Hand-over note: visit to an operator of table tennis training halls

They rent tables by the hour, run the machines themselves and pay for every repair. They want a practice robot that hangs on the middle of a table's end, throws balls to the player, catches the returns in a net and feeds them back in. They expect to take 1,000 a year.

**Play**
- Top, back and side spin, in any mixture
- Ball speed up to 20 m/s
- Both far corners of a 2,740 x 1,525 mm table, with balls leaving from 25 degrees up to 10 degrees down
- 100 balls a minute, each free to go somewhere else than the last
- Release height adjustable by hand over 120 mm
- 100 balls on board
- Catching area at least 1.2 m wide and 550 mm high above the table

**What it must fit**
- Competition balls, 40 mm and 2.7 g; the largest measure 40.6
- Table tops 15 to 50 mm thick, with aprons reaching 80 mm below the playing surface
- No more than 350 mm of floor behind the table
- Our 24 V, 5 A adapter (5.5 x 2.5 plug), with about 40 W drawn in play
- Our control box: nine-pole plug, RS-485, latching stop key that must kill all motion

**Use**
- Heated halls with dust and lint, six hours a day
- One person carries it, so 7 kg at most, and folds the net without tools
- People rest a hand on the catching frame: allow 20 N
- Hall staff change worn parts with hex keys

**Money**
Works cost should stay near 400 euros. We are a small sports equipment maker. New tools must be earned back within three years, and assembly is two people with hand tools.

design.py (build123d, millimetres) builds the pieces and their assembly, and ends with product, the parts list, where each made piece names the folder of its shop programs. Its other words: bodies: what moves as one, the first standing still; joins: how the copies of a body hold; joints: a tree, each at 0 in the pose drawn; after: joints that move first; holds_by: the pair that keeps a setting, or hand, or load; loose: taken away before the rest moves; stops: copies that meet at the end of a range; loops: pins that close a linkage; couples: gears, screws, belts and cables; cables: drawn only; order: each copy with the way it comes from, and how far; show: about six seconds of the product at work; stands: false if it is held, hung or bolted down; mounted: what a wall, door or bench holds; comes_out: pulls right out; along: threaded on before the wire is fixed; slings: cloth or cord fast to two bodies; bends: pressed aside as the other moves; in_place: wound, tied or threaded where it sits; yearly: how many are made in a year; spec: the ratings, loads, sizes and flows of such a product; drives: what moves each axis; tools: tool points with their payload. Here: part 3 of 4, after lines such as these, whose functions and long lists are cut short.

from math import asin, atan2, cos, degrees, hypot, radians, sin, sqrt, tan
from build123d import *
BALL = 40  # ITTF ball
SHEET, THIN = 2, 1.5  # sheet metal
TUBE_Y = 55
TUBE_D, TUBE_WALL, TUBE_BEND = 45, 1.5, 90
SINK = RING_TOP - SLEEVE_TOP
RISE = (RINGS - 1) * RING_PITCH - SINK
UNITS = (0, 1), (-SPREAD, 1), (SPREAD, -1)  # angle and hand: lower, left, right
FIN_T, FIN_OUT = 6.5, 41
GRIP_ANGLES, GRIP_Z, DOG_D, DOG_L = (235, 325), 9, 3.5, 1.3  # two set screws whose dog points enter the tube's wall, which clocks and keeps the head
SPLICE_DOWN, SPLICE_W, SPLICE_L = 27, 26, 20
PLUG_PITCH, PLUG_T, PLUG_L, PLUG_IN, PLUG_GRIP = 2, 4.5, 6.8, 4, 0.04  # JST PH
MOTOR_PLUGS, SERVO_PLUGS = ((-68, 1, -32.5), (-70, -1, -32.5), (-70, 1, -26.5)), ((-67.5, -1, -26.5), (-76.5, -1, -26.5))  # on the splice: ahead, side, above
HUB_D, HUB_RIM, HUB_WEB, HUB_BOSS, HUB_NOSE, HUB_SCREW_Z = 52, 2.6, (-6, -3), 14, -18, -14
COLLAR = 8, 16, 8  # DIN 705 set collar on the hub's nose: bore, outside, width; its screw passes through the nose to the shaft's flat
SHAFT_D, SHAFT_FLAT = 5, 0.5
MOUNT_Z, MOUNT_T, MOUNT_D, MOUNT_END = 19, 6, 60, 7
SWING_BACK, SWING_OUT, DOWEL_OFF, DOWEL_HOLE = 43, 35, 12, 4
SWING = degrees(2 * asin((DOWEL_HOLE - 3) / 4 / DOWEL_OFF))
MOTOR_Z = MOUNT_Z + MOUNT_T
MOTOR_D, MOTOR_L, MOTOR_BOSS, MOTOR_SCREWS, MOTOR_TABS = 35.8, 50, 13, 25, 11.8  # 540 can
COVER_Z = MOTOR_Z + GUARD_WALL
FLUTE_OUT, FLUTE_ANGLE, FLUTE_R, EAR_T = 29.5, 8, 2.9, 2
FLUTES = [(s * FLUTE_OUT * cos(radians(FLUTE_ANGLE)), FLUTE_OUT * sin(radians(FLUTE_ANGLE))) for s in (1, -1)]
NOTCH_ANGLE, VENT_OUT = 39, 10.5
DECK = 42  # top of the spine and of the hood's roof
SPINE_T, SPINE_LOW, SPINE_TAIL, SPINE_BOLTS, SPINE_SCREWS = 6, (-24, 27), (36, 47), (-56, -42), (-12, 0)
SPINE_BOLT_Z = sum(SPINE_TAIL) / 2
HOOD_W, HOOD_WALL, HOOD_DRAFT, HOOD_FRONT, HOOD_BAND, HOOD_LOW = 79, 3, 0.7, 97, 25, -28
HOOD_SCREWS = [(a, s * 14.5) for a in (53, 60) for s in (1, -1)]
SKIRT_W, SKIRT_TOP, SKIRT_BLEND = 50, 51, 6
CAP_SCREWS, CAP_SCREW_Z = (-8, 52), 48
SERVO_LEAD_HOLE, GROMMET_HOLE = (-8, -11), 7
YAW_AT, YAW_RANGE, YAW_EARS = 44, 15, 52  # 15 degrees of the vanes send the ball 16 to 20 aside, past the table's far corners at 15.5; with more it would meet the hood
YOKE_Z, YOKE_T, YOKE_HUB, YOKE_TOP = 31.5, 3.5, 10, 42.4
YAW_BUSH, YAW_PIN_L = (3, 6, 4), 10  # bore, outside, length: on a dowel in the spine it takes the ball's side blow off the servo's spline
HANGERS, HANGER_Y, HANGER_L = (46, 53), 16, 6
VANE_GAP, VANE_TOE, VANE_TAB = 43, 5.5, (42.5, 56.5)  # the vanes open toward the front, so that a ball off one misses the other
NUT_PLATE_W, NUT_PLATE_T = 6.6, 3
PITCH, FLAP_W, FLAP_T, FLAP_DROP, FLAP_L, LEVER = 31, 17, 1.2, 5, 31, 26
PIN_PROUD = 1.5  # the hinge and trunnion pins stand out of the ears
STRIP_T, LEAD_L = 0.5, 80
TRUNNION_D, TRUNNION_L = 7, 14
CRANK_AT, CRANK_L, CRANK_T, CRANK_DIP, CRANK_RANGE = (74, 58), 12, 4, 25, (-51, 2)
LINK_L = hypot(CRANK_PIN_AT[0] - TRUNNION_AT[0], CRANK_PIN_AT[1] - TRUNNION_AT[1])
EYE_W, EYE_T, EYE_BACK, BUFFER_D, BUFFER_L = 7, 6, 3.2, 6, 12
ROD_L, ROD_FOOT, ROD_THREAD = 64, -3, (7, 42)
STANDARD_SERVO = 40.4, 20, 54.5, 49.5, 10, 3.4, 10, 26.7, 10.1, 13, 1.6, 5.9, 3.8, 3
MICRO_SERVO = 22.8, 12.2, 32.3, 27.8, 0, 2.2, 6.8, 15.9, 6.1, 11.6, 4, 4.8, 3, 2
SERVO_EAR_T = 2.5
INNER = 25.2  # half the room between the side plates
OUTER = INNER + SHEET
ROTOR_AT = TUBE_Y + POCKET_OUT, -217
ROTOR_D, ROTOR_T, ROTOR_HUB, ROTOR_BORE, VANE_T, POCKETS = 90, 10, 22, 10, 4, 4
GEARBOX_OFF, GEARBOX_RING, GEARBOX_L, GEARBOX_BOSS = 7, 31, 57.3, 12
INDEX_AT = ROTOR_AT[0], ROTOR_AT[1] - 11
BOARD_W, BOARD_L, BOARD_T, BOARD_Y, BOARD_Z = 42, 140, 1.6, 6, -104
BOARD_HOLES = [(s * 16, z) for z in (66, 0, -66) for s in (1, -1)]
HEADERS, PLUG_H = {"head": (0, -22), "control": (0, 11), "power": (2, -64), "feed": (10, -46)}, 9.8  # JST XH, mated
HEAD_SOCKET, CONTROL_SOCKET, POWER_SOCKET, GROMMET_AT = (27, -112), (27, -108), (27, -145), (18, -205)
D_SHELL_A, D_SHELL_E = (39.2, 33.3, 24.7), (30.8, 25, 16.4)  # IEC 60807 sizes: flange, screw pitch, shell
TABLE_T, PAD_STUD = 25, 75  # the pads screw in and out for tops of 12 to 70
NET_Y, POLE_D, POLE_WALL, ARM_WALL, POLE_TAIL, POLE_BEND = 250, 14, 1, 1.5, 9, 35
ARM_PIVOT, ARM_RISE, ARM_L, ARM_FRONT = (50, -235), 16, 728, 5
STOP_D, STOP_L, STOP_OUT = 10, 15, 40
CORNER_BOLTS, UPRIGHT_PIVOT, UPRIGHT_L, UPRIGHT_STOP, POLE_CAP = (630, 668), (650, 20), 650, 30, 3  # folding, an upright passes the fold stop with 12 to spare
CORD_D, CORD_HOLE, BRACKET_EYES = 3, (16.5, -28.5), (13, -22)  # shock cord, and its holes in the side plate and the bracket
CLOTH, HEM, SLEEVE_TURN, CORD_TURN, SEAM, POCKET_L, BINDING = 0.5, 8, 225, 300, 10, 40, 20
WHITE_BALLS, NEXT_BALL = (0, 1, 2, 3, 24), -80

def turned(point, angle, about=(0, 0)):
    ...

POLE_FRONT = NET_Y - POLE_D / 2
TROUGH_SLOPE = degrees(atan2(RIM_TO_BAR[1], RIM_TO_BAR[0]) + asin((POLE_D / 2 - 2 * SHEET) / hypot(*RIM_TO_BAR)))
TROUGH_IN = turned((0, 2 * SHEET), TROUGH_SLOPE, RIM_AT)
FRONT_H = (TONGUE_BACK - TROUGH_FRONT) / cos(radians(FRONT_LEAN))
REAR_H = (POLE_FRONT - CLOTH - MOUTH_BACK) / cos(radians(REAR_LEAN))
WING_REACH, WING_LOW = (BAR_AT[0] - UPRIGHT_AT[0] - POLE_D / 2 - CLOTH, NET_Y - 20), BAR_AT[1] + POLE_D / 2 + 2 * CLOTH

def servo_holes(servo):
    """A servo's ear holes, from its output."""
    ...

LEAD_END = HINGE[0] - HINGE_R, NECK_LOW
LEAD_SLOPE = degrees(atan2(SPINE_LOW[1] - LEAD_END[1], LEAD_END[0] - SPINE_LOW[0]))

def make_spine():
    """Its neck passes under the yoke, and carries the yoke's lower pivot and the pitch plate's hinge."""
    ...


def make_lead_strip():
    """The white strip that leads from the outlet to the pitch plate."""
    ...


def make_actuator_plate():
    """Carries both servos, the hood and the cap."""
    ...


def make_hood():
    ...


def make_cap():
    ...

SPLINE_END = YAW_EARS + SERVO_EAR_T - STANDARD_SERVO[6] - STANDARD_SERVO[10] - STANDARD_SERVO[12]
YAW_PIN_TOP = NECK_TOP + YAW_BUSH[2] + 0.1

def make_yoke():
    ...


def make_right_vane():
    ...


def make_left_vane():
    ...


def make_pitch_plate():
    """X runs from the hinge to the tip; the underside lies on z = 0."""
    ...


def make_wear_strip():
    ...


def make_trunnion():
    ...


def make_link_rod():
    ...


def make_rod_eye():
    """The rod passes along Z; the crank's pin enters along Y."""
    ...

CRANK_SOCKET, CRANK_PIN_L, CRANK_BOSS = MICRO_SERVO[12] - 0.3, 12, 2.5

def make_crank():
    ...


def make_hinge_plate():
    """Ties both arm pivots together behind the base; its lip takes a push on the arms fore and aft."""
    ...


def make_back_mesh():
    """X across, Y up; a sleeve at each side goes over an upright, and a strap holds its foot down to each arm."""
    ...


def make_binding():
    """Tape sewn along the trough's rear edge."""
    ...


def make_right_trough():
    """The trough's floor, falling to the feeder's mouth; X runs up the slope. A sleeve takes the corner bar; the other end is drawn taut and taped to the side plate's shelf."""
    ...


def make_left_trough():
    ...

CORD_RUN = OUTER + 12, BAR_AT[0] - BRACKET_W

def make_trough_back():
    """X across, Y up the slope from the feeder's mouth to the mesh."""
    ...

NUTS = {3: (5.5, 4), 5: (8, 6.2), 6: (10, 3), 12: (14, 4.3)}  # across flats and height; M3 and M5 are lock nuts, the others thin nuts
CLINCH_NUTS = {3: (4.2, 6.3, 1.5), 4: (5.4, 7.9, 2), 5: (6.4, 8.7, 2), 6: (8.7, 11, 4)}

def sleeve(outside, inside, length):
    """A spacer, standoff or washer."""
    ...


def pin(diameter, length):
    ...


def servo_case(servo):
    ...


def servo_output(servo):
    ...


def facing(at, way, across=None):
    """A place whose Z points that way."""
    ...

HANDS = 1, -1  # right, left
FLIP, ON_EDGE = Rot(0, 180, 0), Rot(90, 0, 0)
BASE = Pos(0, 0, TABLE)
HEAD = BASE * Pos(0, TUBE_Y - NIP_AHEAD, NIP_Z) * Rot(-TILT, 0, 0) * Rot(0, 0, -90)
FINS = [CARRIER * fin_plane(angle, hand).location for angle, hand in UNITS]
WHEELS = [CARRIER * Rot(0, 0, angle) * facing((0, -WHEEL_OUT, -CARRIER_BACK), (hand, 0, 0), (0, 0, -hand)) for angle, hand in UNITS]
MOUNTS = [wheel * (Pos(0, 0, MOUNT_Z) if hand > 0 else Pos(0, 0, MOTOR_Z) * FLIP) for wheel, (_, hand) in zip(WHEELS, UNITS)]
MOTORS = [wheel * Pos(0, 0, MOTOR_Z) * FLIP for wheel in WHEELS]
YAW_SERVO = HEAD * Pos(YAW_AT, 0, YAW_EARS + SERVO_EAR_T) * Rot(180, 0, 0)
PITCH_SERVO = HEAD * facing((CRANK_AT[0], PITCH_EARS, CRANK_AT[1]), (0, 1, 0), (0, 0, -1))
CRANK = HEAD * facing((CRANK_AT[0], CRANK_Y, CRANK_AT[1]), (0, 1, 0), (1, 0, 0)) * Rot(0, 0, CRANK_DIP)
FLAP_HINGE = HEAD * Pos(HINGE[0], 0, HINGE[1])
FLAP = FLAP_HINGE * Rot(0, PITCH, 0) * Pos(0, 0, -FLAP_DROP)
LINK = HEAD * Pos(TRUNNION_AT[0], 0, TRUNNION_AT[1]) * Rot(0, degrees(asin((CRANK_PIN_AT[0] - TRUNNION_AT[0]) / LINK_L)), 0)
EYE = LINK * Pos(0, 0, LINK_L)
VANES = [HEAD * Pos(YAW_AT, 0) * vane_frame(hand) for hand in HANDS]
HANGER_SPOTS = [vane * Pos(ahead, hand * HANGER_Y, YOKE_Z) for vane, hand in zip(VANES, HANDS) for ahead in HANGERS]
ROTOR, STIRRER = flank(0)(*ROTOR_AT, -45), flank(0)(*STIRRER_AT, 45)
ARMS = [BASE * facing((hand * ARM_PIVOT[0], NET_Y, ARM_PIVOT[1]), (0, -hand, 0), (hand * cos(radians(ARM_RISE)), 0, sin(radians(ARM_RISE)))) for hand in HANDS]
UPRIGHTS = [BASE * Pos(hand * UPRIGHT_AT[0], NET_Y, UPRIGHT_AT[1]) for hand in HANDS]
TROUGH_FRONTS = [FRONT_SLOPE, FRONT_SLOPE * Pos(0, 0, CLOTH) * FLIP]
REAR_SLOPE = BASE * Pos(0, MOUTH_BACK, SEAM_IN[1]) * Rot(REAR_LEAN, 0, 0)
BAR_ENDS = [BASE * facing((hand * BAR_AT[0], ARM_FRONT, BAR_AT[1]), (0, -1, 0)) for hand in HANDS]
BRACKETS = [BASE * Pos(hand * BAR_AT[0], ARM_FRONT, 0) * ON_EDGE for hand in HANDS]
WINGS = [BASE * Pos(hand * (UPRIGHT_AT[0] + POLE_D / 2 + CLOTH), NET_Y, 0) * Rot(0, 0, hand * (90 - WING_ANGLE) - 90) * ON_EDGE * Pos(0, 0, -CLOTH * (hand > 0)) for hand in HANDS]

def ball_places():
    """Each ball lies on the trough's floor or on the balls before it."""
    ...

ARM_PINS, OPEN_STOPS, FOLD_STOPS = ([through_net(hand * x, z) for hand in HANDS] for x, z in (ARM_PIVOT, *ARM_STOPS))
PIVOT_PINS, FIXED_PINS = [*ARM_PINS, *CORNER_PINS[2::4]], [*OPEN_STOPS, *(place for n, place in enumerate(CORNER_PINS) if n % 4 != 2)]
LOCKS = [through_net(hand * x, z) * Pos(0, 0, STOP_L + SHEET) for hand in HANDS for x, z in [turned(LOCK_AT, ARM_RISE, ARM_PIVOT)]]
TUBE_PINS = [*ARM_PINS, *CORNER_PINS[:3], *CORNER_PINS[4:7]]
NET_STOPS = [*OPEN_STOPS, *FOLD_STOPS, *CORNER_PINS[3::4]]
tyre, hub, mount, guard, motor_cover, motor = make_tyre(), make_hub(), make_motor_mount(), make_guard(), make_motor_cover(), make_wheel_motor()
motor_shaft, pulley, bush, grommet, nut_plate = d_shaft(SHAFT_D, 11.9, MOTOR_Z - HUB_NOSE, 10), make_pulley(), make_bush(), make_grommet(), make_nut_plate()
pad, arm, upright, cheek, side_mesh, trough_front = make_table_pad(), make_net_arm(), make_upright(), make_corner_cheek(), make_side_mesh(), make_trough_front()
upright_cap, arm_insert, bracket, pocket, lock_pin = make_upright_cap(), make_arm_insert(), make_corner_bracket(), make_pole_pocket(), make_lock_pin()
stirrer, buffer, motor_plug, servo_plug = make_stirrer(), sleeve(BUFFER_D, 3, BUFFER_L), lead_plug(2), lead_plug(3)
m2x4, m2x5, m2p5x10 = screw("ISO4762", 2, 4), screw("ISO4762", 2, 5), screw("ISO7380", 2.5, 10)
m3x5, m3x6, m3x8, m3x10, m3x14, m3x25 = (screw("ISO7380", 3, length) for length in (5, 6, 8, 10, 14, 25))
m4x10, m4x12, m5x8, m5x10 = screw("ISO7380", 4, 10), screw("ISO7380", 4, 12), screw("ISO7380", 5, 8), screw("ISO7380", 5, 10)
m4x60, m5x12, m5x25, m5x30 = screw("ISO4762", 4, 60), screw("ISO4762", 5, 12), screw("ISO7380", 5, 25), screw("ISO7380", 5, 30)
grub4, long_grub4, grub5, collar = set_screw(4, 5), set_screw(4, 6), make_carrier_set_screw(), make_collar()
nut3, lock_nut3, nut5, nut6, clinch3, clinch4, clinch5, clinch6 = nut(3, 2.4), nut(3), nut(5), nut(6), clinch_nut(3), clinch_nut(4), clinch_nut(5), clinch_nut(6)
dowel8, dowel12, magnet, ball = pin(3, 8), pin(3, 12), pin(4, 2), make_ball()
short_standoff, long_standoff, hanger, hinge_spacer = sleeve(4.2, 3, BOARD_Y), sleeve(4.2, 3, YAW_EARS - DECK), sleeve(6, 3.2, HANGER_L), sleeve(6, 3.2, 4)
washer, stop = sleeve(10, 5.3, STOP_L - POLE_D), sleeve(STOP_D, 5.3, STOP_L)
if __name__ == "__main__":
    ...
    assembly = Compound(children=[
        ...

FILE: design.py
        *[fin * Pos(DOWEL_OFF, 0, -FIN_T) * dowel12 for fin in FINS],  # Swing dowel
        *[place * mount for place in MOUNTS],  # Motor mount
        *[place * motor for place in MOTORS],  # Wheel motor
        *[place * motor_shaft for place in MOTORS],  # Wheel motor shaft
        *[place * Pos(side * MOTOR_SCREWS / 2, 0, MOUNT_T) * m3x10 for place in MOTORS for side in HANDS],  # Motor screw
        *[wheel * guard for wheel in WHEELS],  # Guard
        *[wheel * motor_cover for wheel in WHEELS],  # Motor cover
        *[wheel * Pos(x, y, COVER_Z + EAR_T) * m2p5x10 for wheel in WHEELS for x, y in FLUTES],  # Cover screw
        *[wheel * hub for wheel in WHEELS],  # Hub
        *[wheel * tyre for wheel in WHEELS],  # Tyre
        *[wheel * Pos(0, 0, HUB_SCREW_Z) * collar for wheel in WHEELS],  # Hub collar
        *[wheel * facing((0, SHAFT_D / 2 - SHAFT_FLAT + 6, HUB_SCREW_Z), (0, 1, 0)) * long_grub4 for wheel in WHEELS],  # Hub set screw
        HEAD * Pos(0, SPINE_T / 2, 0) * ON_EDGE * make_spine(),  # Spine-1
        *[HEAD * facing((ahead, -SPINE_T / 2, SPINE_BOLT_Z), (0, -1, 0)) * m4x12 for ahead in SPINE_BOLTS],  # Spine bolt
        HEAD * Pos(LEAD_END[0], 0, LEAD_END[1]) * Rot(0, LEAD_SLOPE, 0) * Pos(-1, 0, -STRIP_T) * make_lead_strip(),  # Lead strip-1
        HEAD * Pos(YAW_AT, 0, YAW_PIN_TOP - YAW_PIN_L) * pin(3, YAW_PIN_L),  # Yaw pin-1
        HEAD * Pos(0, 0, DECK) * make_actuator_plate(),  # Actuator plate-1
        HEAD * Pos(*SERVO_LEAD_HOLE, DECK) * grommet,  # Servo lead grommet-1
        *[HEAD * Pos(ahead, 0, DECK + SHEET) * m3x10 for ahead in SPINE_SCREWS],  # Plate screw
        HEAD * make_hood(),  # Hood-1
        *[HEAD * Pos(x, y, DECK + SHEET) * clinch3 for x, y in HOOD_SCREWS],  # Hood nut
        *[HEAD * Pos(x, y, DECK - HOOD_WALL) * FLIP * m3x8 for x, y in HOOD_SCREWS],  # Hood screw
        HEAD * make_cap(),  # Cap-1
        *[HEAD * facing((ahead, hand * (SKIRT_W - 0.1) / 2, CAP_SCREW_Z), (0, hand, 0)) * m2x4 for hand in HANDS for ahead in CAP_SCREWS],  # Cap screw
        *[HEAD * Pos(YAW_AT + x, y, DECK) * long_standoff for x, y in servo_holes(STANDARD_SERVO)],  # Servo standoff
        YAW_SERVO * servo_case(STANDARD_SERVO),  # Yaw servo-1
        YAW_SERVO * servo_output(STANDARD_SERVO),  # Yaw servo output-1
        *[YAW_SERVO * Pos(x, y) * FLIP * m3x8 for x, y in servo_holes(STANDARD_SERVO)],  # Yaw servo screw
        HEAD * Pos(YAW_AT, 0, YOKE_Z) * make_yoke(),  # Yoke-1
        HEAD * Pos(YAW_AT, 0, SPLINE_END - 2.5) * FLIP * m3x6,  # Yoke screw-1
        HEAD * Pos(YAW_AT, 0, YAW_PIN_TOP + 0.2) * FLIP * sleeve(YAW_BUSH[1], YAW_BUSH[0] + 0.03, YAW_BUSH[2]),  # Yaw bush-1
        *[spot * FLIP * hanger for spot in HANGER_SPOTS],  # Vane spacer
        VANES[0] * Pos(0, VANE_GAP / 2 + THIN, 0) * ON_EDGE * make_right_vane(),  # Right vane-1
        VANES[1] * Pos(0, -VANE_GAP / 2 - THIN, 0) * ON_EDGE * make_left_vane(),  # Left vane-1
        *[vane * Pos(sum(HANGERS) / 2, hand * HANGER_Y, YOKE_Z - HANGER_L - THIN - NUT_PLATE_T) * nut_plate for vane, hand in zip(VANES, HANDS)],  # Nut plate
        *[spot * Pos(0, 0, YOKE_T) * m3x14 for spot in HANGER_SPOTS],  # Vane screw
        PITCH_SERVO * servo_case(MICRO_SERVO),  # Pitch servo-1
        PITCH_SERVO * servo_output(MICRO_SERVO),  # Pitch servo output-1
        *[PITCH_SERVO * Pos(x, y, SERVO_EAR_T) * m2x5 for x, y in servo_holes(MICRO_SERVO)],  # Pitch servo screw
        CRANK * make_crank(),  # Crank-1
        CRANK * Pos(0, 0, CRANK_T) * m2x5,  # Crank screw-1
        CRANK * Pos(CRANK_L, 0, CRANK_T + CRANK_BOSS - CRANK_PIN_L) * pin(3, CRANK_PIN_L),  # Crank pin-1
        EYE * Pos(0, 0, -EYE_T / 2) * make_rod_eye(),  # Rod eye-1
        *[EYE * turn * Pos(0, 0, EYE_T / 2) * buffer for turn in (FLIP, Pos())],  # Rod buffer
        *[EYE * Rot(0, 0, 90) * turn * Pos(0, 0, EYE_T / 2 + BUFFER_L) * lock_nut3 for turn in (FLIP, Pos())],  # Rod nut
        LINK * Pos(0, 0, ROD_FOOT) * make_link_rod(),  # Link rod-1
        LINK * ON_EDGE * make_trunnion(),  # Trunnion-1
        *[LINK * facing((0, hand * (FLAP_W / 2 + PIN_PROUD - 8), 0), (0, hand, 0)) * dowel8 for hand in HANDS],  # Trunnion pin
        FLAP * make_pitch_plate(),  # Pitch plate-1
        FLAP * Pos(FLAP_L / 2, 0, -STRIP_T) * make_wear_strip(),  # Wear strip-1
        FLAP_HINGE * Pos(0, FLAP_W / 2 + PIN_PROUD, 0) * ON_EDGE * pin(3, FLAP_W + 2 * PIN_PROUD),  # Hinge pin-1
        *[FLAP_HINGE * facing((0, hand * SPINE_T / 2, 0), (0, hand, 0)) * hinge_spacer for hand in HANDS],  # Hinge spacer
        BASE * Pos(0, POLE_FRONT + STOP_L + SHEET, 0) * ON_EDGE * make_hinge_plate(),  # Hinge plate-1
        *[place * Pos(0, 0, STOP_L + SHEET) * clinch5 for place in (*ARM_PINS, *OPEN_STOPS, *FOLD_STOPS)],  # Hinge plate nut
        *[place * Rot(-hand * 90, 0, 0) * arm for place, hand in zip(ARMS, HANDS)],  # Net arm
        *[Pos(0, y, 0) * place * Pos(0, 0, -SHEET / 2) * cheek for place in ARMS for y in (-(POLE_D + SHEET) / 2, STOP_L - (POLE_D - SHEET) / 2)],  # Corner cheek
        *[place * upright for place in UPRIGHTS],  # Upright
        *[place * Pos(0, 0, UPRIGHT_L) * upright_cap for place in UPRIGHTS],  # Upright cap
        *[place * arm_insert for place in BAR_ENDS],  # Arm insert
        *[place * bracket for place in BRACKETS],  # Corner bracket
        *[place * Pos(0, 0, SHEET) * m5x10 for place in BAR_ENDS],  # Bracket screw
        *[place * Pos(0, 0, POLE_D) * washer for place in TUBE_PINS],  # Friction washer
        *[place * stop for place in NET_STOPS],  # Net stop
        *[place * Pos(0, 0, -SHEET) * FLIP * m5x30 for place in FIXED_PINS],  # Net bolt
        *[place * FLIP * m5x25 for place in FOLD_STOPS],  # Fold stop bolt
        *[place * Pos(0, 0, STOP_L + SHEET) * nut5 for place in FIXED_PINS[2:]],  # Net nut
        *[place * Pos(0, 0, z) * washer for places, ends in ((ARM_PINS, (-SHEET - 1,)), (PIVOT_PINS[2:], (-SHEET - 1, STOP_L + SHEET))) for place in places for z in ends],  # Pivot washer
        *[place * Pos(0, 0, -SHEET - 1) * FLIP * m5x30 for place in PIVOT_PINS],  # Pivot bolt
        *[place * Pos(0, 0, STOP_L + SHEET + 1) * nut5 for place in PIVOT_PINS[2:]],  # Pivot nut
        *[place * lock_pin for place in LOCKS],  # Lock pin
        BASE * Pos(0, POLE_FRONT, 0) * ON_EDGE * make_back_mesh(),  # Back mesh-1
        *[place * Pos(-hand * 3, 0, UPRIGHT_L + POLE_CAP) * pocket for place, hand in zip(UPRIGHTS, HANDS)],  # Pole pocket
        *[place * side_mesh for place in WINGS],  # Side mesh
        BASE * Pos(TROUGH_IN[0], 0, TROUGH_IN[1]) * Rot(0, -TROUGH_SLOPE, 0) * make_right_trough(),  # Right trough-1
        BASE * Pos(-TROUGH_IN[0], 0, TROUGH_IN[1]) * Rot(0, TROUGH_SLOPE, 0) * make_left_trough(),  # Left trough-1
        *[place * trough_front for place in TROUGH_FRONTS],  # Trough front
        REAR_SLOPE * FLIP * make_trough_back(),  # Trough back-1

        REAR_SLOPE * Pos(0, REAR_H) * make_binding(),  # Binding-1
        *[place * ball for place in (HEAD * Pos(NEXT_BALL, 0, (BALL - TUBE_D) / 2 + TUBE_WALL), *(place for n, place in enumerate(ball_places()) if n not in WHITE_BALLS))],  # Ball
        *[ball_places()[n] * ball for n in WHITE_BALLS],  # White ball
    ])


# ---------------------------------------------------------------- the product


def at(frame, *point):
    return [round(v, 4) for v in (frame * Pos(*point)).position]


def way(frame, *direction):
    return [round(v, 6) for v in ((frame * Pos(*direction)).position - frame.position).normalized()]


def copies(name, *numbers):
    """Those copies of a piece; one number n stands for the first n."""
    return [f"{name}-{n}" for n in (numbers if len(numbers) > 1 else range(1, numbers[0] + 1))]


def put(names, direction=None, travel=30):
    step = {"put": [names] if isinstance(names, str) else names}
    return step if direction is None else {**step, "from": list(direction), "travel": travel}


def made(name, material, finish, **more):
    return {name: {"folder": name.lower().replace(" ", "_"), "material": material, "finish": finish, **more}}


def bought(name, material, finish, grams, **more):
    return {"bought": name, "material": material, "finish": finish, "grams": grams, **more}


def thread(diameter, start, end, male=False):
    return {"male": male, "d": diameter, "pitch": {2: 0.4, 3: 0.5, 4: 0.7, 5: 0.8, 6: 1, 12: 0.75}[diameter], "from": list(start), "to": list(end)}


def servo_thread(servo):
    top = servo[6] + servo[10] + servo[12]
    return [thread(servo[13], (0, 0, top), (0, 0, top - 5))]


def cable(diameter, *runs, finish="black rubber"):
    """Each run is a body, a frame and points in that frame."""
    points = [(body, (frame * Pos(*point)).position) for body, frame, *spots in runs for point in spots]
    legs = [(b - a).normalized() for (_, a), (_, b) in zip(points, points[1:])]
    headings = [legs[0], *((p + q).normalized() for p, q in zip(legs, legs[1:])), legs[-1]]
    return {"d": diameter, "finish": finish, "through": [[body, [round(v, 2) for v in point], [round(v, 3) for v in heading]] for (body, point), heading in zip(points, headings)]}


RIGHT, LEFT, REAR, FRONT, ABOVE, BELOW = (1, 0, 0), (-1, 0, 0), (0, 1, 0), (0, -1, 0), (0, 0, 1), (0, 0, -1)
AHEAD, BEHIND, OVER, UNDER, UP_LINK = way(HEAD, 1, 0, 0), way(HEAD, -1, 0, 0), way(HEAD, 0, 0, 1), way(HEAD, 0, 0, -1), way(LINK, 0, 0, 1)
UNIT_NAMES, SIDE_NAMES = ("lower", "left", "right"), ("right", "left")
PLUGS = *copies("Motor plug", 3), *copies("Servo plug", 2)
GLOSS, SATIN, ANODISED, POWDER = "#141414 plastic", "#1e1d1c plastic", "#161616 anodised aluminium", "#1a1a1a paint"
MESH, CANVAS = "#6b655c fabric", "#191715 fabric"
WHEEL_MOTOR = "DC motor 540, 24 V, 9000 rpm, 26 W, two ball bearings, 5 mm D shaft 43 long"
GEAR_MOTOR = "gear motor 37 mm, 24 V, 35 rpm, 0.7 N m"
BIG_SERVO, SMALL_SERVO = "standard-size servo, 6 V, 40 g, 180 deg, 0.4 N m", "micro servo, 6 V, 13 g, metal gears, 180 deg, 0.18 N m"
DC_SOCKET = "DC power jack 5.5 x 2.5 with M12 bush and solder tags, 24 V 5 A"
UPRIGHT_FOLD, PLUG_BACK = 90 + ARM_RISE, SPLICE_W / 2 - PLUG_IN + PLUG_L
STANDARD_PARTS = {
    "ISO4762 M2x4": ("Index screw", "Cap screw"), "ISO4762 M2x5": ("Crank screw", "Pitch servo screw"), "ISO7380 M2.5x10": ("Cover screw",),
    "ISO7380 M3x5": ("Board screw", "Lid screw"), "ISO7380 M3x6": ("Gearbox screw", "Yoke screw", "Feeder cover screw", "Socket screw"),
    "ISO7380 M3x8": ("Hood screw", "Yaw servo screw"), "ISO7380 M3x10": ("Motor screw", "Plate screw"), "ISO7380 M3x14": ("Vane screw",), "ISO7380 M3x25": ("Splice screw",),
    "ISO7380 M4x10": ("Tongue screw",), "ISO7380 M4x12": ("Spine bolt",), "ISO4762 M4x60": ("Housing bolt",),
    "ISO7380 M5x8": ("Leg screw",), "ISO7380 M5x10": ("Bracket screw",), "ISO4762 M5x12": ("Swing screw",), "ISO7380 M5x25": ("Fold stop bolt",), "ISO7380 M5x30": ("Net bolt", "Pivot bolt"), "ISO7089 M5": ("Pivot washer",),
    "ISO4026 M3x8": ("Outlet set screw",), "ISO4026 M4x5": ("Rotor set screw", "Pulley set screw"), "ISO4026 M4x6": ("Hub set screw",), "ISO4026 M4x12": ("Tube set screw",),
    "ISO7040 M5": ("Net nut", "Pivot nut"), "ISO10511 M3": ("Rod nut",), "ISO4035 M6": ("Pad lock nut",), "NYLON M5": ("Friction washer",),
    "ISO4032 M3": ("Socket nut",), "CLINCH M3": ("Hood nut", "Feeder cover nut", "Lid nut"), "CLINCH M5": ("Leg nut",), "CLINCH M6": ("Pad nut",), "STANDOFF M3x6": ("Board standoff",), "STANDOFF M3x10": ("Servo standoff",),
    "ISO2338 3x8": ("Trunnion pin",), "ISO2338 3x10": ("Yaw pin",), "ISO2338 3x12": ("Swing dowel",), "ISO2338 3x20": ("Hinge pin",), "MAGNET 4x2": ("Index magnet",),
}


def wheel_unit_steps(n):
    wheel = WHEELS[n - 1]
    motor_side, open_side = way(wheel, 0, 0, 1), way(wheel, 0, 0, -1)
    return [
        {"group": f"wheel {n}", "steps": [put(f"Hub-{n}"), put(f"Tyre-{n}", motor_side)]},
        {"group": f"wheel unit {n}", "steps": [
            put(f"Motor mount-{n}"), put([f"Wheel motor-{n}", f"Wheel motor shaft-{n}"], motor_side, 50), put(copies("Motor screw", 2 * n - 1, 2 * n), open_side),
            put(f"Guard-{n}", motor_side, 100), put(f"Motor cover-{n}", motor_side, 60), put(copies("Cover screw", 2 * n - 1, 2 * n), motor_side, 70),
            put(f"@wheel {n}", open_side, 35), put(f"Hub collar-{n}", open_side), put(f"Hub set screw-{n}", way(wheel, 0, 1, 0), 10)]},
        put(f"@wheel unit {n}", way(wheel, 0, -1, 0), 100), put(f"Swing dowel-{n}", motor_side, 15), put(f"Swing screw-{n}", motor_side, 15)]


def leg_steps(n):
    side, out = SIDE_NAMES[n - 1], (HANDS[n - 1], 0, 0)
    return [
        {"group": f"{side} leg", "steps": [put(f"{side.title()} leg-1"), put(f"Pad nut-{n}", ABOVE), put(f"Table pad-{n}", ABOVE, PAD_STUD), put(f"Pad lock nut-{n}", BELOW)]},
        put(f"@{side} leg", out), put(copies("Leg screw", 2 * n - 1, 2 * n), out)]


def arm_steps(n):
    fixed, pivot = range(3 * n, 3 * n + 3), n + 2
    return [
        {"group": f"arm {n}", "steps": [
            put(f"Corner cheek-{2 * n - 1}"), put(f"Pivot washer-{2 * n + 1}", FRONT), put([*copies("Net bolt", *fixed), f"Pivot bolt-{pivot}"], FRONT, 35),
            put(f"Net arm-{n}", REAR, 300), put(f"Upright-{n}", REAR),
            put([*copies("Friction washer", 3 * n, 3 * n + 1, 3 * n + 2), f"Net stop-{4 + n}"], REAR), put(f"Corner cheek-{2 * n}", REAR), put(f"Pivot washer-{2 * n + 2}", REAR),
            put([*copies("Net nut", 3 * n - 2, 3 * n - 1, 3 * n), f"Pivot nut-{n}"], REAR), put(f"Lock pin-{n}", REAR), put(f"Upright cap-{n}", ABOVE), put(f"Arm insert-{n}", FRONT)]},
        put(f"@arm {n}", REAR, 300)]


def motor_leads(n):
    """From the two terminals, down inside the cover, out of its rear notch and round the carrier to its plug."""
    (angle, hand), wheel, leads = UNITS[n], WHEELS[n], []
    ahead, side, above = MOTOR_PLUGS[n]
    for pole in (1, -1):
        polar = lambda radius, z, turn=0: (hand * turned((radius, pole * 0.9), NOTCH_ANGLE + turn)[0], turned((radius, pole * 0.9), NOTCH_ANGLE + turn)[1], z)
        top = [(0, pole * MOTOR_TABS, MOTOR_Z + MOTOR_L + 3), *([(hand * 5, 11.4, 78)] if pole > 0 else [(hand * 5, -10.5, 78), (hand * 11.5, -3, 78)]), polar(16.3, 75.4, 12 * pole), polar(19.2, 67), polar(20, 52), polar(20.5, 38)]
        outside = [polar(23, 30), polar(28, 28), polar(35, 29), (hand * 38, 21 + pole, 34.5), (hand * 54, 20 + pole, 35)]
        rear = [(-66, 30, -38 + pole)] if n == 0 else [(-66, side * 48, 3 + 1.5 * pole), (-70 + pole, side * 37, -2), (-70 + pole, side * 31, above + 10)]
        plug = [(ahead + pole * PLUG_PITCH / 2, side * (PLUG_BACK + out), above) for out in (6, 0)]
        leads.append(cable(1.5, (f"{UNIT_NAMES[n]} mount", wheel, *top, *outside), ("head", HEAD, *rear, *plug)))
    return leads


def servo_leads(n, *start):
    """Supply, return and pulse, side by side: through the actuator plate, along the spine and round the tube to their plug."""
    (ahead, aside), (plug, _, above), offset = SERVO_LEAD_HOLE, SERVO_PLUGS[n], 0.8 * HANDS[n]
    return [cable(1.1, ("head", HEAD * Pos(0, 0, core), *start), ("head", HEAD * Pos(core, offset, 0), (ahead + 1, aside, 53), (ahead, aside, DECK + 3), (ahead, aside, DECK - 1)),
                  ("head", HEAD * Pos(0.7 * core, offset, -0.7 * core), (ahead - 2.5, aside, 35.5)), ("head", HEAD * Pos(0, offset, -core), (ahead - 10, aside + 1, 33.5), (-40, -10, 37), (-60, -11, 35)),
                  ("head", HEAD * Pos(plug + core, 0, 0), (0, -20, 24), (0, -27, 2), (0, -26.5, -16), (0, -PLUG_BACK - 6, above + 1.5), (0, -PLUG_BACK, above))) for core in (-1.1, 0, 1.1)]


def header(name, shift=0):
    """The top of a plug on the board, from the table's edge."""
    x, z = HEADERS[name]
    return shift - x, BOARD_Y + BOARD_T + PLUG_H, BOARD_Z + z


def feed_lead(pole):
    """From a terminal along the motor, out of the cover's upper notch and through the right grommet."""
    (y, z), (hole_y, hole_z) = (ROTOR_AT[0] + 0.9 * pole, ROTOR_AT[1] - GEARBOX_OFF), GROMMET_AT
    return cable(1.5, ("frame", BASE, (OUTER + GEARBOX_L + 4, ROTOR_AT[0] + 11 * pole, z), (89, y + 7 * pole, z + 11), (84, y, z + 18.8), (70, y, z + 19.3), (50, y, z + 20), (38, y, z + 19.8), (31.9, y, z + 22),
                       (29.8, y - 2, z + 28), (30, y - 11, z + 33 + pole), (33, 50, z + 28 + pole), (37, hole_y + 8, hole_z + 1 + pole), (32, hole_y, hole_z + 0.8 * pole), (22, hole_y, hole_z + 0.8 * pole), (8, 15, -198 + pole),
                       (-8 + pole, 14, -185), (-11.5 + pole, 19, -170), (-9 + pole, 21.5, -158), header("feed", 3 + pole)))


def net_cords(n):
    """The shock cord in the trough's front hem, knotted in the side plate and hooked in the corner bracket; and the side mesh's elastic loop."""
    hand, arm, (out, up) = HANDS[n], f"{SIDE_NAMES[n]} arm", BRACKET_EYES
    hem = [(x, FRONT_H, CLOTH + CORD_D / 2 + 0.1) for x in (CORD_RUN[0], CORD_RUN[0] + 10, CORD_RUN[1] - 10, CORD_RUN[1])]
    foot = hypot(*WING_REACH) - HEM, WING_LOW + HEM
    return [cable(CORD_D, ("frame", BASE, *[(hand * x, *CORD_HOLE) for x in (INNER - 1, OUTER)]), ("frame", TROUGH_FRONTS[n], *hem[:2]), (arm, TROUGH_FRONTS[n], *hem[2:]),
                  (arm, BRACKETS[n], (-hand * out, up, -2), (-hand * out, up, SHEET + 1)), finish=CANVAS),
            cable(CORD_D, (arm, WINGS[n], *[(*foot, CLOTH / 2 + hand * z) for z in (1.5, -1.5)]), (arm, BRACKETS[n], (hand * out, up, -6), (hand * out, up, SHEET + 1)), finish=CANVAS)]


product = {
    "name": "Table tennis robot",
    "yearly": 1000,
    "pieces": {
        **made("Tongue", "aluminium 6061-T6", ANODISED),
        **made("Right side plate", "aluminium 5052-H32", POWDER), **made("Left side plate", "aluminium 5052-H32", POWDER),
        **made("Right leg", "mild steel S235", POWDER), **made("Left leg", "mild steel S235", POWDER),
        **made("Board lid", "aluminium 5052-H32", POWDER), **made("Main board", "FR4", "green plastic"),
        **made("Right feed housing", "ABS", SATIN), **made("Left feed housing", "ABS", SATIN),
        **made("Feed motor cover", "ABS", SATIN), **made("Belt cover", "ABS", SATIN),
        **made("Rotor", "TPU", "white plastic"), **made("Stirrer", "acetal (POM)", "white plastic"),
        **made("Rotor shaft", "stainless steel 303", "stainless steel"), **made("Stirrer shaft", "stainless steel 303", "stainless steel"),
        **made("Pulley", "aluminium 6061-T6", "aluminium"),
        **made("Lower tube", "aluminium 6063-T6", ANODISED), **made("Upper tube", "structural steel S355", "#141414 paint"),
        **made("Carrier", "aluminium 6061-T6", ANODISED), **made("Outlet ring", "acetal (POM)", "#b8792e plastic"),
        **made("Motor mount", "aluminium 5052-H32", ANODISED), **made("Guard", "ABS", GLOSS), **made("Motor cover", "ABS", GLOSS),
        **made("Hub", "PA6-GF30", SATIN), **made("Tyre", "foam", "#4a4a48 rubber"),
        **made("Spine", "aluminium 5052-H32", ANODISED), **made("Actuator plate", "aluminium 5052-H32", ANODISED),
        **made("Hood", "ABS", SATIN), **made("Cap", "ABS", SATIN),
        **made("Yoke", "acetal (POM)", SATIN), **made("Crank", "acetal (POM)", SATIN),
        **made("Right vane", "steel DC01", POWDER), **made("Left vane", "steel DC01", POWDER),  # steel, so that their mass stands against the ball
        **made("Nut plate", "stainless steel 304", "stainless steel"),
        **made("Pitch plate", "stainless steel 304", "stainless steel"), **made("Wear strip", "PET", "white plastic"), **made("Lead strip", "PET", "white plastic"),
        **made("Trunnion", "aluminium 6061-T6", "aluminium", threads=[thread(3, (0, TRUNNION_D / 2, 0), (0, -TRUNNION_D / 2, 0))]),
        **made("Link rod", "brass C260", "brass", threads=[thread(3, (0, 0, ROD_THREAD[0]), (0, 0, 0), True), thread(3, (0, 0, ROD_L - ROD_THREAD[1]), (0, 0, ROD_L), True)]),
        **made("Rod eye", "acetal (POM)", SATIN),
        **made("Hinge plate", "aluminium 5052-H32", POWDER), **made("Corner cheek", "aluminium 5052-H32", POWDER), **made("Corner bracket", "aluminium 5052-H32", POWDER),
        **made("Net arm", "structural steel S355", POWDER), **made("Upright", "structural steel S355", POWDER),
        **made("Back mesh", "fabric", MESH), **made("Side mesh", "fabric", MESH), **made("Pole pocket", "fabric", CANVAS), **made("Binding", "fabric", CANVAS),
        **made("Right trough", "fabric", CANVAS), **made("Left trough", "fabric", CANVAS), **made("Trough front", "fabric", CANVAS), **made("Trough back", "fabric", CANVAS),
        "Wheel motor": bought(WHEEL_MOTOR, "steel", "zinc steel", 152, threads=[thread(3, (x, 0, 0), (x, 0, -5)) for x in (MOTOR_SCREWS / 2, -MOTOR_SCREWS / 2)]),
        "Wheel motor shaft": bought(WHEEL_MOTOR, "steel", "steel", 8),
        "Feed motor": bought(GEAR_MOTOR, "steel", "zinc steel", 163, threads=[thread(3, (*spot, 0), (*spot, -5)) for spot in (turned((GEARBOX_RING / 2, 0), a, (0, -GEARBOX_OFF)) for a in range(30, 360, 60))]),
        "Feed motor shaft": bought(GEAR_MOTOR, "steel", "steel", 7),
        "Yaw servo": bought(BIG_SERVO, "ABS", "black plastic", 38.8), "Yaw servo output": bought(BIG_SERVO, "acetal (POM)", "white plastic", 1.2, threads=servo_thread(STANDARD_SERVO)),
        "Pitch servo": bought(SMALL_SERVO, "ABS", "black plastic", 12.7), "Pitch servo output": bought(SMALL_SERVO, "brass", "brass", 0.7, threads=servo_thread(MICRO_SERVO)),
        "Bush": bought("flanged plain bush 6 x 8 x 4, flange 12, plastic", "acetal (POM)", "grey plastic", 0.2),
        "Belt": bought("round drive belt 3 mm, endless, 260 long", "TPU", "green rubber", 2.3),
        "Yaw bush": bought("sintered bronze bush 3 x 6 x 4", "sintered bronze", "bronze", 0.6),
        "Rod buffer": bought("rubber spacer sleeve 3 x 6 x 12, 50 Shore A", "rubber", "black rubber", 0.3),
        "Carrier set screw": bought("set screw with dog point ISO 4028 M5 x 8", "steel", "blackened steel", 0.8, threads=[thread(5, (0, 0, 0), (0, 0, DOG_L - 8), True)]),
        "Index switch": bought("Hall effect switch 3.3 to 24 V, open collector, flange mount, with lead", "PA6", "black plastic", 1),
        **{name: bought(f"self-locking clinch nut M{size}, for 2 mm sheet", "steel", "zinc steel", grams, threads=[thread(size, (0, 0, -0.9), (0, 0, CLINCH_NUTS[size][2]))])
           for name, size, grams in (("Housing nut", 4, 0.6), ("Hinge plate nut", 5, 0.7))},
        **{name: bought("rubber grommet for a 7 mm hole, 7 x 4.6, 2 mm panel", "rubber", "black rubber", 0.3) for name in ("Grommet", "Servo lead grommet")},
        "Rotor pin": bought("slotted spring pin ISO 8752 3 x 20, heavy duty, 6.32 kN", "spring steel", "blackened steel", 0.66),
        "Hub collar": bought("set collar DIN 705 A, 8 x 16 x 8, M4", "steel", "blackened steel", 9, threads=[thread(4, (0, COLLAR[1] / 2, 0), (0, COLLAR[0] / 2, 0))]),
        "Crank pin": bought("grooved pin ISO 8745 3 x 12, grooved for half its length", "steel", "steel", 0.7),
        "Head socket": bought("D-sub socket, 15 poles, solder cups, 5 A", "steel", "zinc steel", 8),
        "Control socket": bought("D-sub socket, 9 poles, solder cups, 5 A", "steel", "zinc steel", 6),
        "Head plug": bought("D-sub plug, 15 poles, 5 A, with side-entry hood", "ABS", "black plastic", 22),
        "Power socket": bought(DC_SOCKET, "PA6", "black plastic", 5, threads=[thread(12, (0, 0, 0), (0, 0, -9), True)]),
        "Power socket nut": bought("panel nut M12 x 0.75", "brass", "nickel", 2, threads=[thread(12, (0, 0, 0), (0, 0, NUTS[12][1]))]),
        "Harness splice": bought("distribution block, 12 poles, 2 A, with five JST PH sockets, cord grip and fixing hole", "PA6", "black plastic", 8),
        **{name: bought(f"keyed plug JST PH, {poles} poles, 2 A", "PA6", "black plastic", 0.2) for name, poles in (("Motor plug", 2), ("Servo plug", 3))},
        "Star knob": bought("star knob 32, M6x16 stud, DIN 6336", "steel", "black plastic", 15, threads=[thread(6, (0, 0, 0), (0, 0, -16), True)]),
        "Table pad": bought(f"levelling foot M6 x {PAD_STUD}, base 25, rubber pad", "steel", "black plastic", 21, threads=[thread(6, (0, 0, 0), (0, 0, PAD_STUD), True)]),
        "Vane spacer": bought("aluminium round spacer M3 x 6, plain, outside 6", "aluminium", "aluminium", 0.3),
        "Hinge spacer": bought("round spacer M3 x 4, bore 3.2, outside 6, nylon", "PA6", "black plastic", 0.1),
        "Net stop": bought("aluminium round spacer M5 x 15, plain, outside 10", "aluminium", "aluminium", 2.3),
        **{name: bought("table tennis ball, 40 mm", "ABS", finish, 2.7, prop=True) for name, finish in (("Ball", "#ffb000 plastic"), ("White ball", "white plastic"))},
        "Upright cap": bought(f"ribbed tube end plug for tube dia. {POLE_D} x {POLE_WALL}", "LDPE", "black plastic", 0.8),
        "Arm insert": bought(f"threaded tube insert M5 for tube dia. {POLE_D} x {ARM_WALL}", "steel", "zinc steel", 7, threads=[thread(5, (0, 0, 0), (0, 0, -12))]),
        "Lock pin": bought("detent pin 5 x 20 with ring, stainless, 12 kN double shear", "stainless steel 304", "stainless steel", 6.4),
        **{name: {"bought": size, **({"finish": "blackened steel"} if name == "Rod nut" else {})} for size, names in STANDARD_PARTS.items() for name in names},
    },
    "bodies": {
        "frame": ["Tongue-1"],
        "head": ["Upper tube-1", "Carrier-1", *copies("Carrier set screw", 2), "Outlet ring-1", "Outlet set screw-1", "Harness splice-1", "Splice screw-1", *PLUGS, *copies("Swing screw", 3), *copies("Swing dowel", 3),
                 "Spine-1", *copies("Spine bolt", 2), "Lead strip-1", "Yaw pin-1", "Actuator plate-1", "Servo lead grommet-1", *copies("Plate screw", 2), "Hood-1", *copies("Hood nut", 4), *copies("Hood screw", 4), "Cap-1", *copies("Cap screw", 4),
                 *copies("Servo standoff", 4), "Yaw servo-1", *copies("Yaw servo screw", 4), "Pitch servo-1", *copies("Pitch servo screw", 2), "Hinge pin-1", *copies("Hinge spacer", 2), "Ball-1"],
        **{f"{name} mount": [f"Motor mount-{n}", f"Wheel motor-{n}", f"Guard-{n}", f"Motor cover-{n}", *copies("Motor screw", 2 * n - 1, 2 * n), *copies("Cover screw", 2 * n - 1, 2 * n)] for n, name in enumerate(UNIT_NAMES, 1)},
        **{f"{name} wheel": [f"Wheel motor shaft-{n}", f"Hub-{n}", f"Tyre-{n}", f"Hub collar-{n}", f"Hub set screw-{n}"] for n, name in enumerate(UNIT_NAMES, 1)},
        "yoke": ["Yoke-1", "Yaw servo output-1", "Yoke screw-1", "Yaw bush-1", *copies("Vane spacer", 4), "Right vane-1", "Left vane-1", *copies("Nut plate", 2), *copies("Vane screw", 4)],
        "crank": ["Crank-1", "Pitch servo output-1", "Crank screw-1", "Crank pin-1"],
        "link": ["Rod eye-1", *copies("Rod buffer", 2), *copies("Rod nut", 2), "Link rod-1", "Trunnion-1", *copies("Trunnion pin", 2)],
        "pitch plate": ["Pitch plate-1", "Wear strip-1"],
        "rotor": ["Rotor-1", "Rotor shaft-1", "Feed motor shaft-1", "Rotor set screw-1", "Rotor pin-1", "Pulley-1", "Pulley set screw-1", *copies("Index magnet", POCKETS)],
        "stirrer": [*copies("Stirrer", 2), "Stirrer shaft-1", "Pulley-2", "Pulley set screw-2"],
        **{f"{name} arm": [f"Net arm-{n}", f"Arm insert-{n}", f"Corner bracket-{n}", f"Bracket screw-{n}", *copies("Corner cheek", 2 * n - 1, 2 * n), *copies("Friction washer", 3 * n, 3 * n + 1, 3 * n + 2), f"Net stop-{4 + n}",
                           *(f"Net {kind}-{k}" for kind, first in (("bolt", 3 * n), ("nut", 3 * n - 2)) for k in range(first, first + 3)),
                           f"Pivot bolt-{n + 2}", f"Pivot nut-{n}", *copies("Pivot washer", 2 * n + 1, 2 * n + 2)] for n, name in enumerate(SIDE_NAMES, 1)},
        **{f"{name} lock": [f"Lock pin-{n}"] for n, name in enumerate(SIDE_NAMES, 1)},
        **{f"{name} upright": [f"Upright-{n}", f"Upright cap-{n}"] for n, name in enumerate(SIDE_NAMES, 1)},
    },
    # The rod's "glue" is threadlocker. The set screws, the servos' output screws and the motors' screws get it too, with no join listed
    # The troughs' "glue" is hook-and-loop tape, so that the cloth comes off the side plates
    # A plug's "press" is the grip of its contacts and shell; it pulls off by hand
    "joins": [
        *[[f"Tyre-{n}", f"Hub-{n}", "glue"] for n in (1, 2, 3)], ["Wear strip-1", "Pitch plate-1", "glue"], ["Lead strip-1", "Spine-1", "glue"], ["Link rod-1", "Trunnion-1", "glue"], *[[name, "Pulley-1", "glue"] for name in copies("Index magnet", POCKETS)],
        *[[name, "Carrier-1", "press"] for name in ("Outlet ring-1", *copies("Swing dowel", 3))],
        *[[name, "Actuator plate-1", "press"] for name in (*copies("Hood nut", 4), *copies("Servo standoff", 4))],
        *[[name, "Board lid-1", "press"] for name in (*copies("Board standoff", len(BOARD_HOLES)), *copies("Lid nut", 4))],
        *[[name, "Right side plate-1", "press"] for name in copies("Housing nut", 4)], *[[name, "Hinge plate-1", "press"] for name in copies("Hinge plate nut", 6)],
        *[[name, "Trunnion-1", "press"] for name in copies("Trunnion pin", 2)], ["Crank pin-1", "Crank-1", "press"], ["Rotor pin-1", "Rotor shaft-1", "press"], ["Rotor pin-1", "Rotor-1", "press"], ["Hinge pin-1", "Spine-1", "press"],
        ["Yaw pin-1", "Spine-1", "press"], ["Yaw bush-1", "Yoke-1", "press"], *[[name, "Harness splice-1", "press"] for name in PLUGS],
        ["Bush-1", "Left feed housing-1", "press"], ["Bush-2", "Left side plate-1", "press"], ["Bush-3", "Right side plate-1", "press"], ["Head plug-1", "Head socket-1", "press"],
        *[join for n, name in enumerate(SIDE_NAMES, 1) for join in (
            *[[f"{kind} nut-{k}", f"{name.title()} side plate-1", "press"] for kind in ("Leg", "Feeder cover") for k in (2 * n - 1, 2 * n)], [f"Pad nut-{n}", f"{name.title()} leg-1", "press"],
            [f"Upright cap-{n}", f"Upright-{n}", "press"], [f"Arm insert-{n}", f"Net arm-{n}", "press"],
            [f"{name.title()} trough-1", f"{name.title()} side plate-1", "glue"], [f"Trough front-{n}", f"{name.title()} side plate-1", "glue"],
            [f"Trough front-{n}", f"{name.title()} trough-1", "sew"], ["Trough back-1", f"{name.title()} trough-1", "sew"],
            [f"Side mesh-{n}", "Back mesh-1", "sew"], [f"Pole pocket-{n}", "Back mesh-1", "sew"])],
        ["Trough back-1", "Back mesh-1", "sew"], ["Binding-1", "Trough back-1", "sew"],
    ],
    "joints": [
        # With the knob loose the head also turns in the lower tube, to be lined up with the table. The knob bends the lower
        # tube's jaw 0.4 onto the upper tube; the jaw is drawn unbent
        {"name": "height", "type": "slide", "on": "frame", "moves": "head", "at": at(BASE, 0, TUBE_Y, 0), "axis": ABOVE, "range": [-SINK, RISE], "comes_out": True, "holds_by": ["Lower tube-1", "Upper tube-1"]},
        *[{"name": f"{name} gap", "type": "hinge", "on": "head", "moves": f"{name} mount", "at": at(FINS[n], 0, 0, MOUNT_T / 2), "axis": way(FINS[n], 0, 0, 1), "range": [-SWING, SWING],
           "holds_by": [f"Swing screw-{n + 1}", f"Motor mount-{n + 1}"]} for n, name in enumerate(UNIT_NAMES)],
        *[{"name": f"{name} wheel", "type": "hinge", "on": f"{name} mount", "moves": f"{name} wheel", "at": at(WHEELS[n], 0, 0, MOTOR_Z), "axis": way(WHEELS[n], 0, 0, UNITS[n][1])} for n, name in enumerate(UNIT_NAMES)],
        {"name": "yaw", "type": "hinge", "on": "head", "moves": "yoke", "at": at(HEAD, YAW_AT, 0, YAW_EARS - 8), "axis": OVER, "range": [-YAW_RANGE, YAW_RANGE]},
        {"name": "pitch", "type": "hinge", "on": "head", "moves": "crank", "at": at(CRANK, 0, 0, -2), "axis": RIGHT, "range": list(CRANK_RANGE)},
        {"name": "link", "type": "hinge", "on": "crank", "moves": "link", "at": at(LINK, 0, 0, LINK_L), "axis": RIGHT},
        {"name": "pitch plate", "type": "hinge", "on": "head", "moves": "pitch plate", "at": at(FLAP_HINGE, 0, 0, 0), "axis": RIGHT},
        {"name": "feed", "type": "hinge", "on": "frame", "moves": "rotor", "at": at(ROTOR, 0, 0, 0), "axis": LEFT},
        {"name": "stirrer", "type": "hinge", "on": "frame", "moves": "stirrer", "at": at(STIRRER, 0, 0, 0), "axis": LEFT},
        # An open arm lies on the table's corner, or off the table on its stop; a folded one is kept by the friction of its pivot and the cloth wrapped round it
        *[{"name": f"{name} arm", "type": "hinge", "on": "frame", "moves": f"{name} arm", "at": at(ARMS[n], 0, 0, 0), "axis": way(ARMS[n], 0, 0, 1), "range": [0, 90 - ARM_RISE],
           "after": {f"{side} upright": UPRIGHT_FOLD for side in SIDE_NAMES}, "holds_by": "hand"} for n, name in enumerate(SIDE_NAMES)],
        *[{"name": f"{name} upright", "type": "hinge", "on": f"{name} arm", "moves": f"{name} upright", "at": at(UPRIGHTS[n], 0, 0, 0), "axis": way(ARMS[n], 0, 0, 1), "range": [0, UPRIGHT_FOLD + 0.5],
           "holds_by": [f"Lock pin-{n + 1}", f"Upright-{n + 1}"]} for n, name in enumerate(SIDE_NAMES)],
        # A lock pin is kept in by its sprung ball, and pulled by its ring before the upright is folded
        *[{"name": f"{name} lock", "type": "slide", "on": f"{name} arm", "moves": f"{name} lock", "at": at(LOCKS[n], 0, 0, -10), "axis": REAR, "range": [0, 30], "loose": True} for n, name in enumerate(SIDE_NAMES)],
    ],
    "stops": [
        {"joint": "height", "at": -SINK, "between": ["Upper tube-1", "Right feed housing-1"]},
        *[{"joint": f"{name} gap", "at": end, "between": [f"Motor mount-{n}", f"Swing dowel-{n}"]} for n, name in enumerate(UNIT_NAMES, 1) for end in (-SWING, SWING)],
        *[stop for n, name in enumerate(SIDE_NAMES, 1) for stop in (
            {"joint": f"{name} arm", "at": 0, "between": [f"Net arm-{n}", f"Net stop-{n}"]}, {"joint": f"{name} arm", "at": 90 - ARM_RISE, "between": [f"Upright-{n}", f"Net stop-{n + 2}"]},
            {"joint": f"{name} upright", "at": 0, "between": [f"Upright-{n}", f"Net stop-{n + 4}"]})],
    ],
    "loops": [{"between": ["link", "pitch plate"], "at": at(LINK, 0, 0, 0), "axis": RIGHT}],
    "couples": [{"follows": "stirrer", "drive": "feed", "between": ["Pulley-2", "Pulley-1"], "belt": "Belt-1", "crossed": True}],
    "slings": [["Back mesh-1", "right arm", "left arm"], *[[f"{name.title()} trough-1", "frame", f"{name} arm"] for name in SIDE_NAMES]],
    "bends": [pair for n in (1, 2) for pair in ([f"Side mesh-{n}", f"Net arm-{n}"], [f"Side mesh-{n}", f"Corner cheek-{2 * n - 1}"], ["Back mesh-1", f"Upright-{n}"])],
    "drives": [
        # The controller keeps the wheels to 6000 rpm of the motors' 9000. The peaks of wheels and feeder are what their bridges' current limits leave
        *[{"joint": f"{name} wheel", "by": [f"Wheel motor-{n}", f"Wheel motor shaft-{n}"], "rated": 0.028, "peak": 0.03, "speed": 36000} for n, name in enumerate(UNIT_NAMES, 1)],
        {"joint": "yaw", "by": ["Yaw servo-1", "Yaw servo output-1"], "rated": 0.13, "peak": 0.4, "speed": 315},
        {"joint": "pitch", "by": ["Pitch servo-1", "Pitch servo output-1"], "rated": 0.06, "peak": 0.18, "speed": 600},
        {"joint": "feed", "by": ["Feed motor-1", "Feed motor shaft-1"], "rated": 0.7, "peak": 1, "speed": 210},
    ],
    "tools": [{"on": "Pitch plate-1", "at": at(FLAP, FLAP_L, 0, 0), "payload_kg": 0.0027}],
    # Rails: 24 V, 5 A from the mains adapter through the power socket and a 5 A fuse. Behind a series diode it feeds the control box
    #   and a regulator, 3.3 V, 0.1 A, for the logic. Behind the run relay it feeds the bridges and a converter, 6 V, 3 A, for the servos.
    # Wheel motors: one DRV8231A bridge each, limited to their rated 1.15 A, by the head cable and the splice. The controller reads
    #   each current, and switches off a wheel that stays at the limit for 3 s. All loads at their limits draw 4.2 A.
    # Yaw and pitch servos: 6 V and one pulse line each, by the head cable and the splice.
    # Feed motor: a DRV8231A bridge limited to 0.22 A, 1 N m, by two leads through the right grommet. At the limit the controller
    #   reverses it, which brings a dented ball back to the mouth.
    # Index switch: 3.3 V and one input, by a three-core lead through the left grommet.
    # Control box (left out, as is the adapter): 24 V, RS-485 and the run line at the control socket. The run relay's coil is fed
    #   through its latching stop key: that key, a pulled cable or a reversed supply leaves every motor and servo without power.
    #   An SM712 TVS array beside the board's plug clamps both RS-485 lines to ground.
    # Wheel brakes: two relays, 2 A, with two changeover contacts each, their coils in parallel with the run relay's. Dropping out,
    #   they lay a 10 ohm, 3 W wirewound resistor across each wheel motor.
    "cables": [
        *motor_leads(0), *motor_leads(1), *motor_leads(2),
        *servo_leads(0, (YAW_AT + STANDARD_SERVO[8] - STANDARD_SERVO[0], -4, 76), (7, -5, 74), (-1, -9, 65)),
        *servo_leads(1, (CRANK_AT[0] - MICRO_SERVO[1] / 2, -16, 62), (58, -15.5, 62), (30, -15, 62), (4, -14, 60)),
        # The head cable and its lead to the board have 12 cores of AWG 24; it passes between the table's end and the trough's hem
        cable(6, ("head", HEAD, (-69, 0, -36), (-69, 3.5, -49), (-71, 15, -63), (-76, 36, -69), (-88, 68, -62)),
              ("frame", BASE, (98, -2, 120), (99, 6, 77), (84, 4, 35), (63, 4, 0), (54, 4, -26), (51, 9, -46), (OUTER + 23, HEAD_SOCKET[0] - 4, -70), (OUTER + 23, HEAD_SOCKET[0], HEAD_SOCKET[1] + D_SHELL_A[0] / 2 + 6))),
        # Each lead to the board has slack, so that the lid can be drawn out and unplugged
        cable(4.6, ("frame", BASE, (OUTER - 11, *HEAD_SOCKET), (15.5, 27, -95), (15.5, 26.5, -78), (11, 26, -67), (0.5, 26, -62.5), (-10, 26, -67), (-14, 25.5, -78), (-13, 24, -98), (-7, 21.5, -114), header("head"))),
        cable(2.5, ("frame", BASE, (9 - OUTER, *CONTROL_SOCKET), (-18.5, 29, -95), (-19.5, 29, -75), (-17, 26, -57), (-9, 23, -49), (1, 21.5, -52), (5, 21, -64), (3.5, 20.5, -80), header("control"))),
        # Each supply lead forks onto two poles of its plug
        *[cable(1.8, ("frame", BASE, (18.5 - OUTER, POWER_SOCKET[0], POWER_SOCKET[1] + 4 * pole), (-3, 27, -145 + 4 * pole), (5, 27, -145 + 2 * pole), (14, 27, -148 + pole), (19 + pole, 26.5, -157),
                       (16 + pole, 25.5, -167 - pole), (8 + 2.5 * pole, 23.5, -170 - pole), header("power", 2.5 * pole)), finish=finish) for pole, finish in ((1, "red rubber"), (-1, "black rubber"))],
        feed_lead(1), feed_lead(-1),
        cable(2, ("frame", BASE, (-OUTER - 1.6, INDEX_AT[0] + 2, INDEX_AT[1] - 3.5), (-29, 91.8, -236), (-29, 91, -243), (-31, 80, -248), (-38, 42, -234), (-42, 24, -215), (-38.5, 18.8, -207), (-31, *GROMMET_AT), (-24, *GROMMET_AT),
                  (-16.5, 16, -199), (-14, 14, -186), (-16, 19, -170), (-15, 20.5, -158), header("feed", -3))),
        *net_cords(0), *net_cords(1),
    ],
    "order": [
        put("Right side plate-1"), put([*copies("Leg nut", 2), *copies("Feeder cover nut", 2), "Bush-3"], LEFT), put(copies("Housing nut", 4), RIGHT), put("Grommet-1", RIGHT), put("Head socket-1", RIGHT), put(copies("Socket screw", 2), RIGHT), put(copies("Socket nut", 2), LEFT),
        put(["Feed motor-1", "Feed motor shaft-1"], RIGHT), put(copies("Gearbox screw", 3), LEFT),
        {"group": "stirrer", "steps": [put("Stirrer shaft-1"), put("Stirrer-1", RIGHT)]}, put("@stirrer", LEFT), put("Right feed housing-1", LEFT, 80),
        put("Rotor shaft-1", LEFT), put("Rotor set screw-1", way(ROTOR, 0, 1, 0), 10), put("Rotor-1", LEFT, 60), put("Rotor pin-1", way(ROTOR, 0, 1, 0), 22),
        {"group": "left housing", "steps": [put("Left feed housing-1"), put("Bush-1", LEFT)]}, put("@left housing", LEFT, 75), put("Stirrer-2", LEFT),
        {"group": "left side", "steps": [
            put("Left side plate-1"), put([*copies("Leg nut", 3, 4), *copies("Feeder cover nut", 3, 4), "Bush-2"], RIGHT), put("Grommet-2", LEFT), put("Control socket-1", LEFT), put(copies("Socket screw", 3, 4), LEFT), put(copies("Socket nut", 3, 4), RIGHT),
            put("Power socket-1", LEFT), put("Power socket nut-1", RIGHT), put("Index switch-1", LEFT), put("Index screw-1", LEFT)]}, put("@left side", LEFT, 60),
        put(copies("Housing bolt", 4), LEFT, 70),
        put("Tongue-1", ABOVE), put(copies("Tongue screw", 2), RIGHT), put(copies("Tongue screw", 3, 4), LEFT), put("Lower tube-1", ABOVE, 190), put("Tube set screw-1", RIGHT),
        {"group": "index pulley", "steps": [put("Pulley-1"), put(copies("Index magnet", POCKETS), RIGHT, 10)]}, put("@index pulley", LEFT), put("Pulley-2", LEFT),
        put("Pulley set screw-1", way(ROTOR, 0, 1, 0), 10), put("Pulley set screw-2", way(STIRRER, 0, 1, 0), 10),
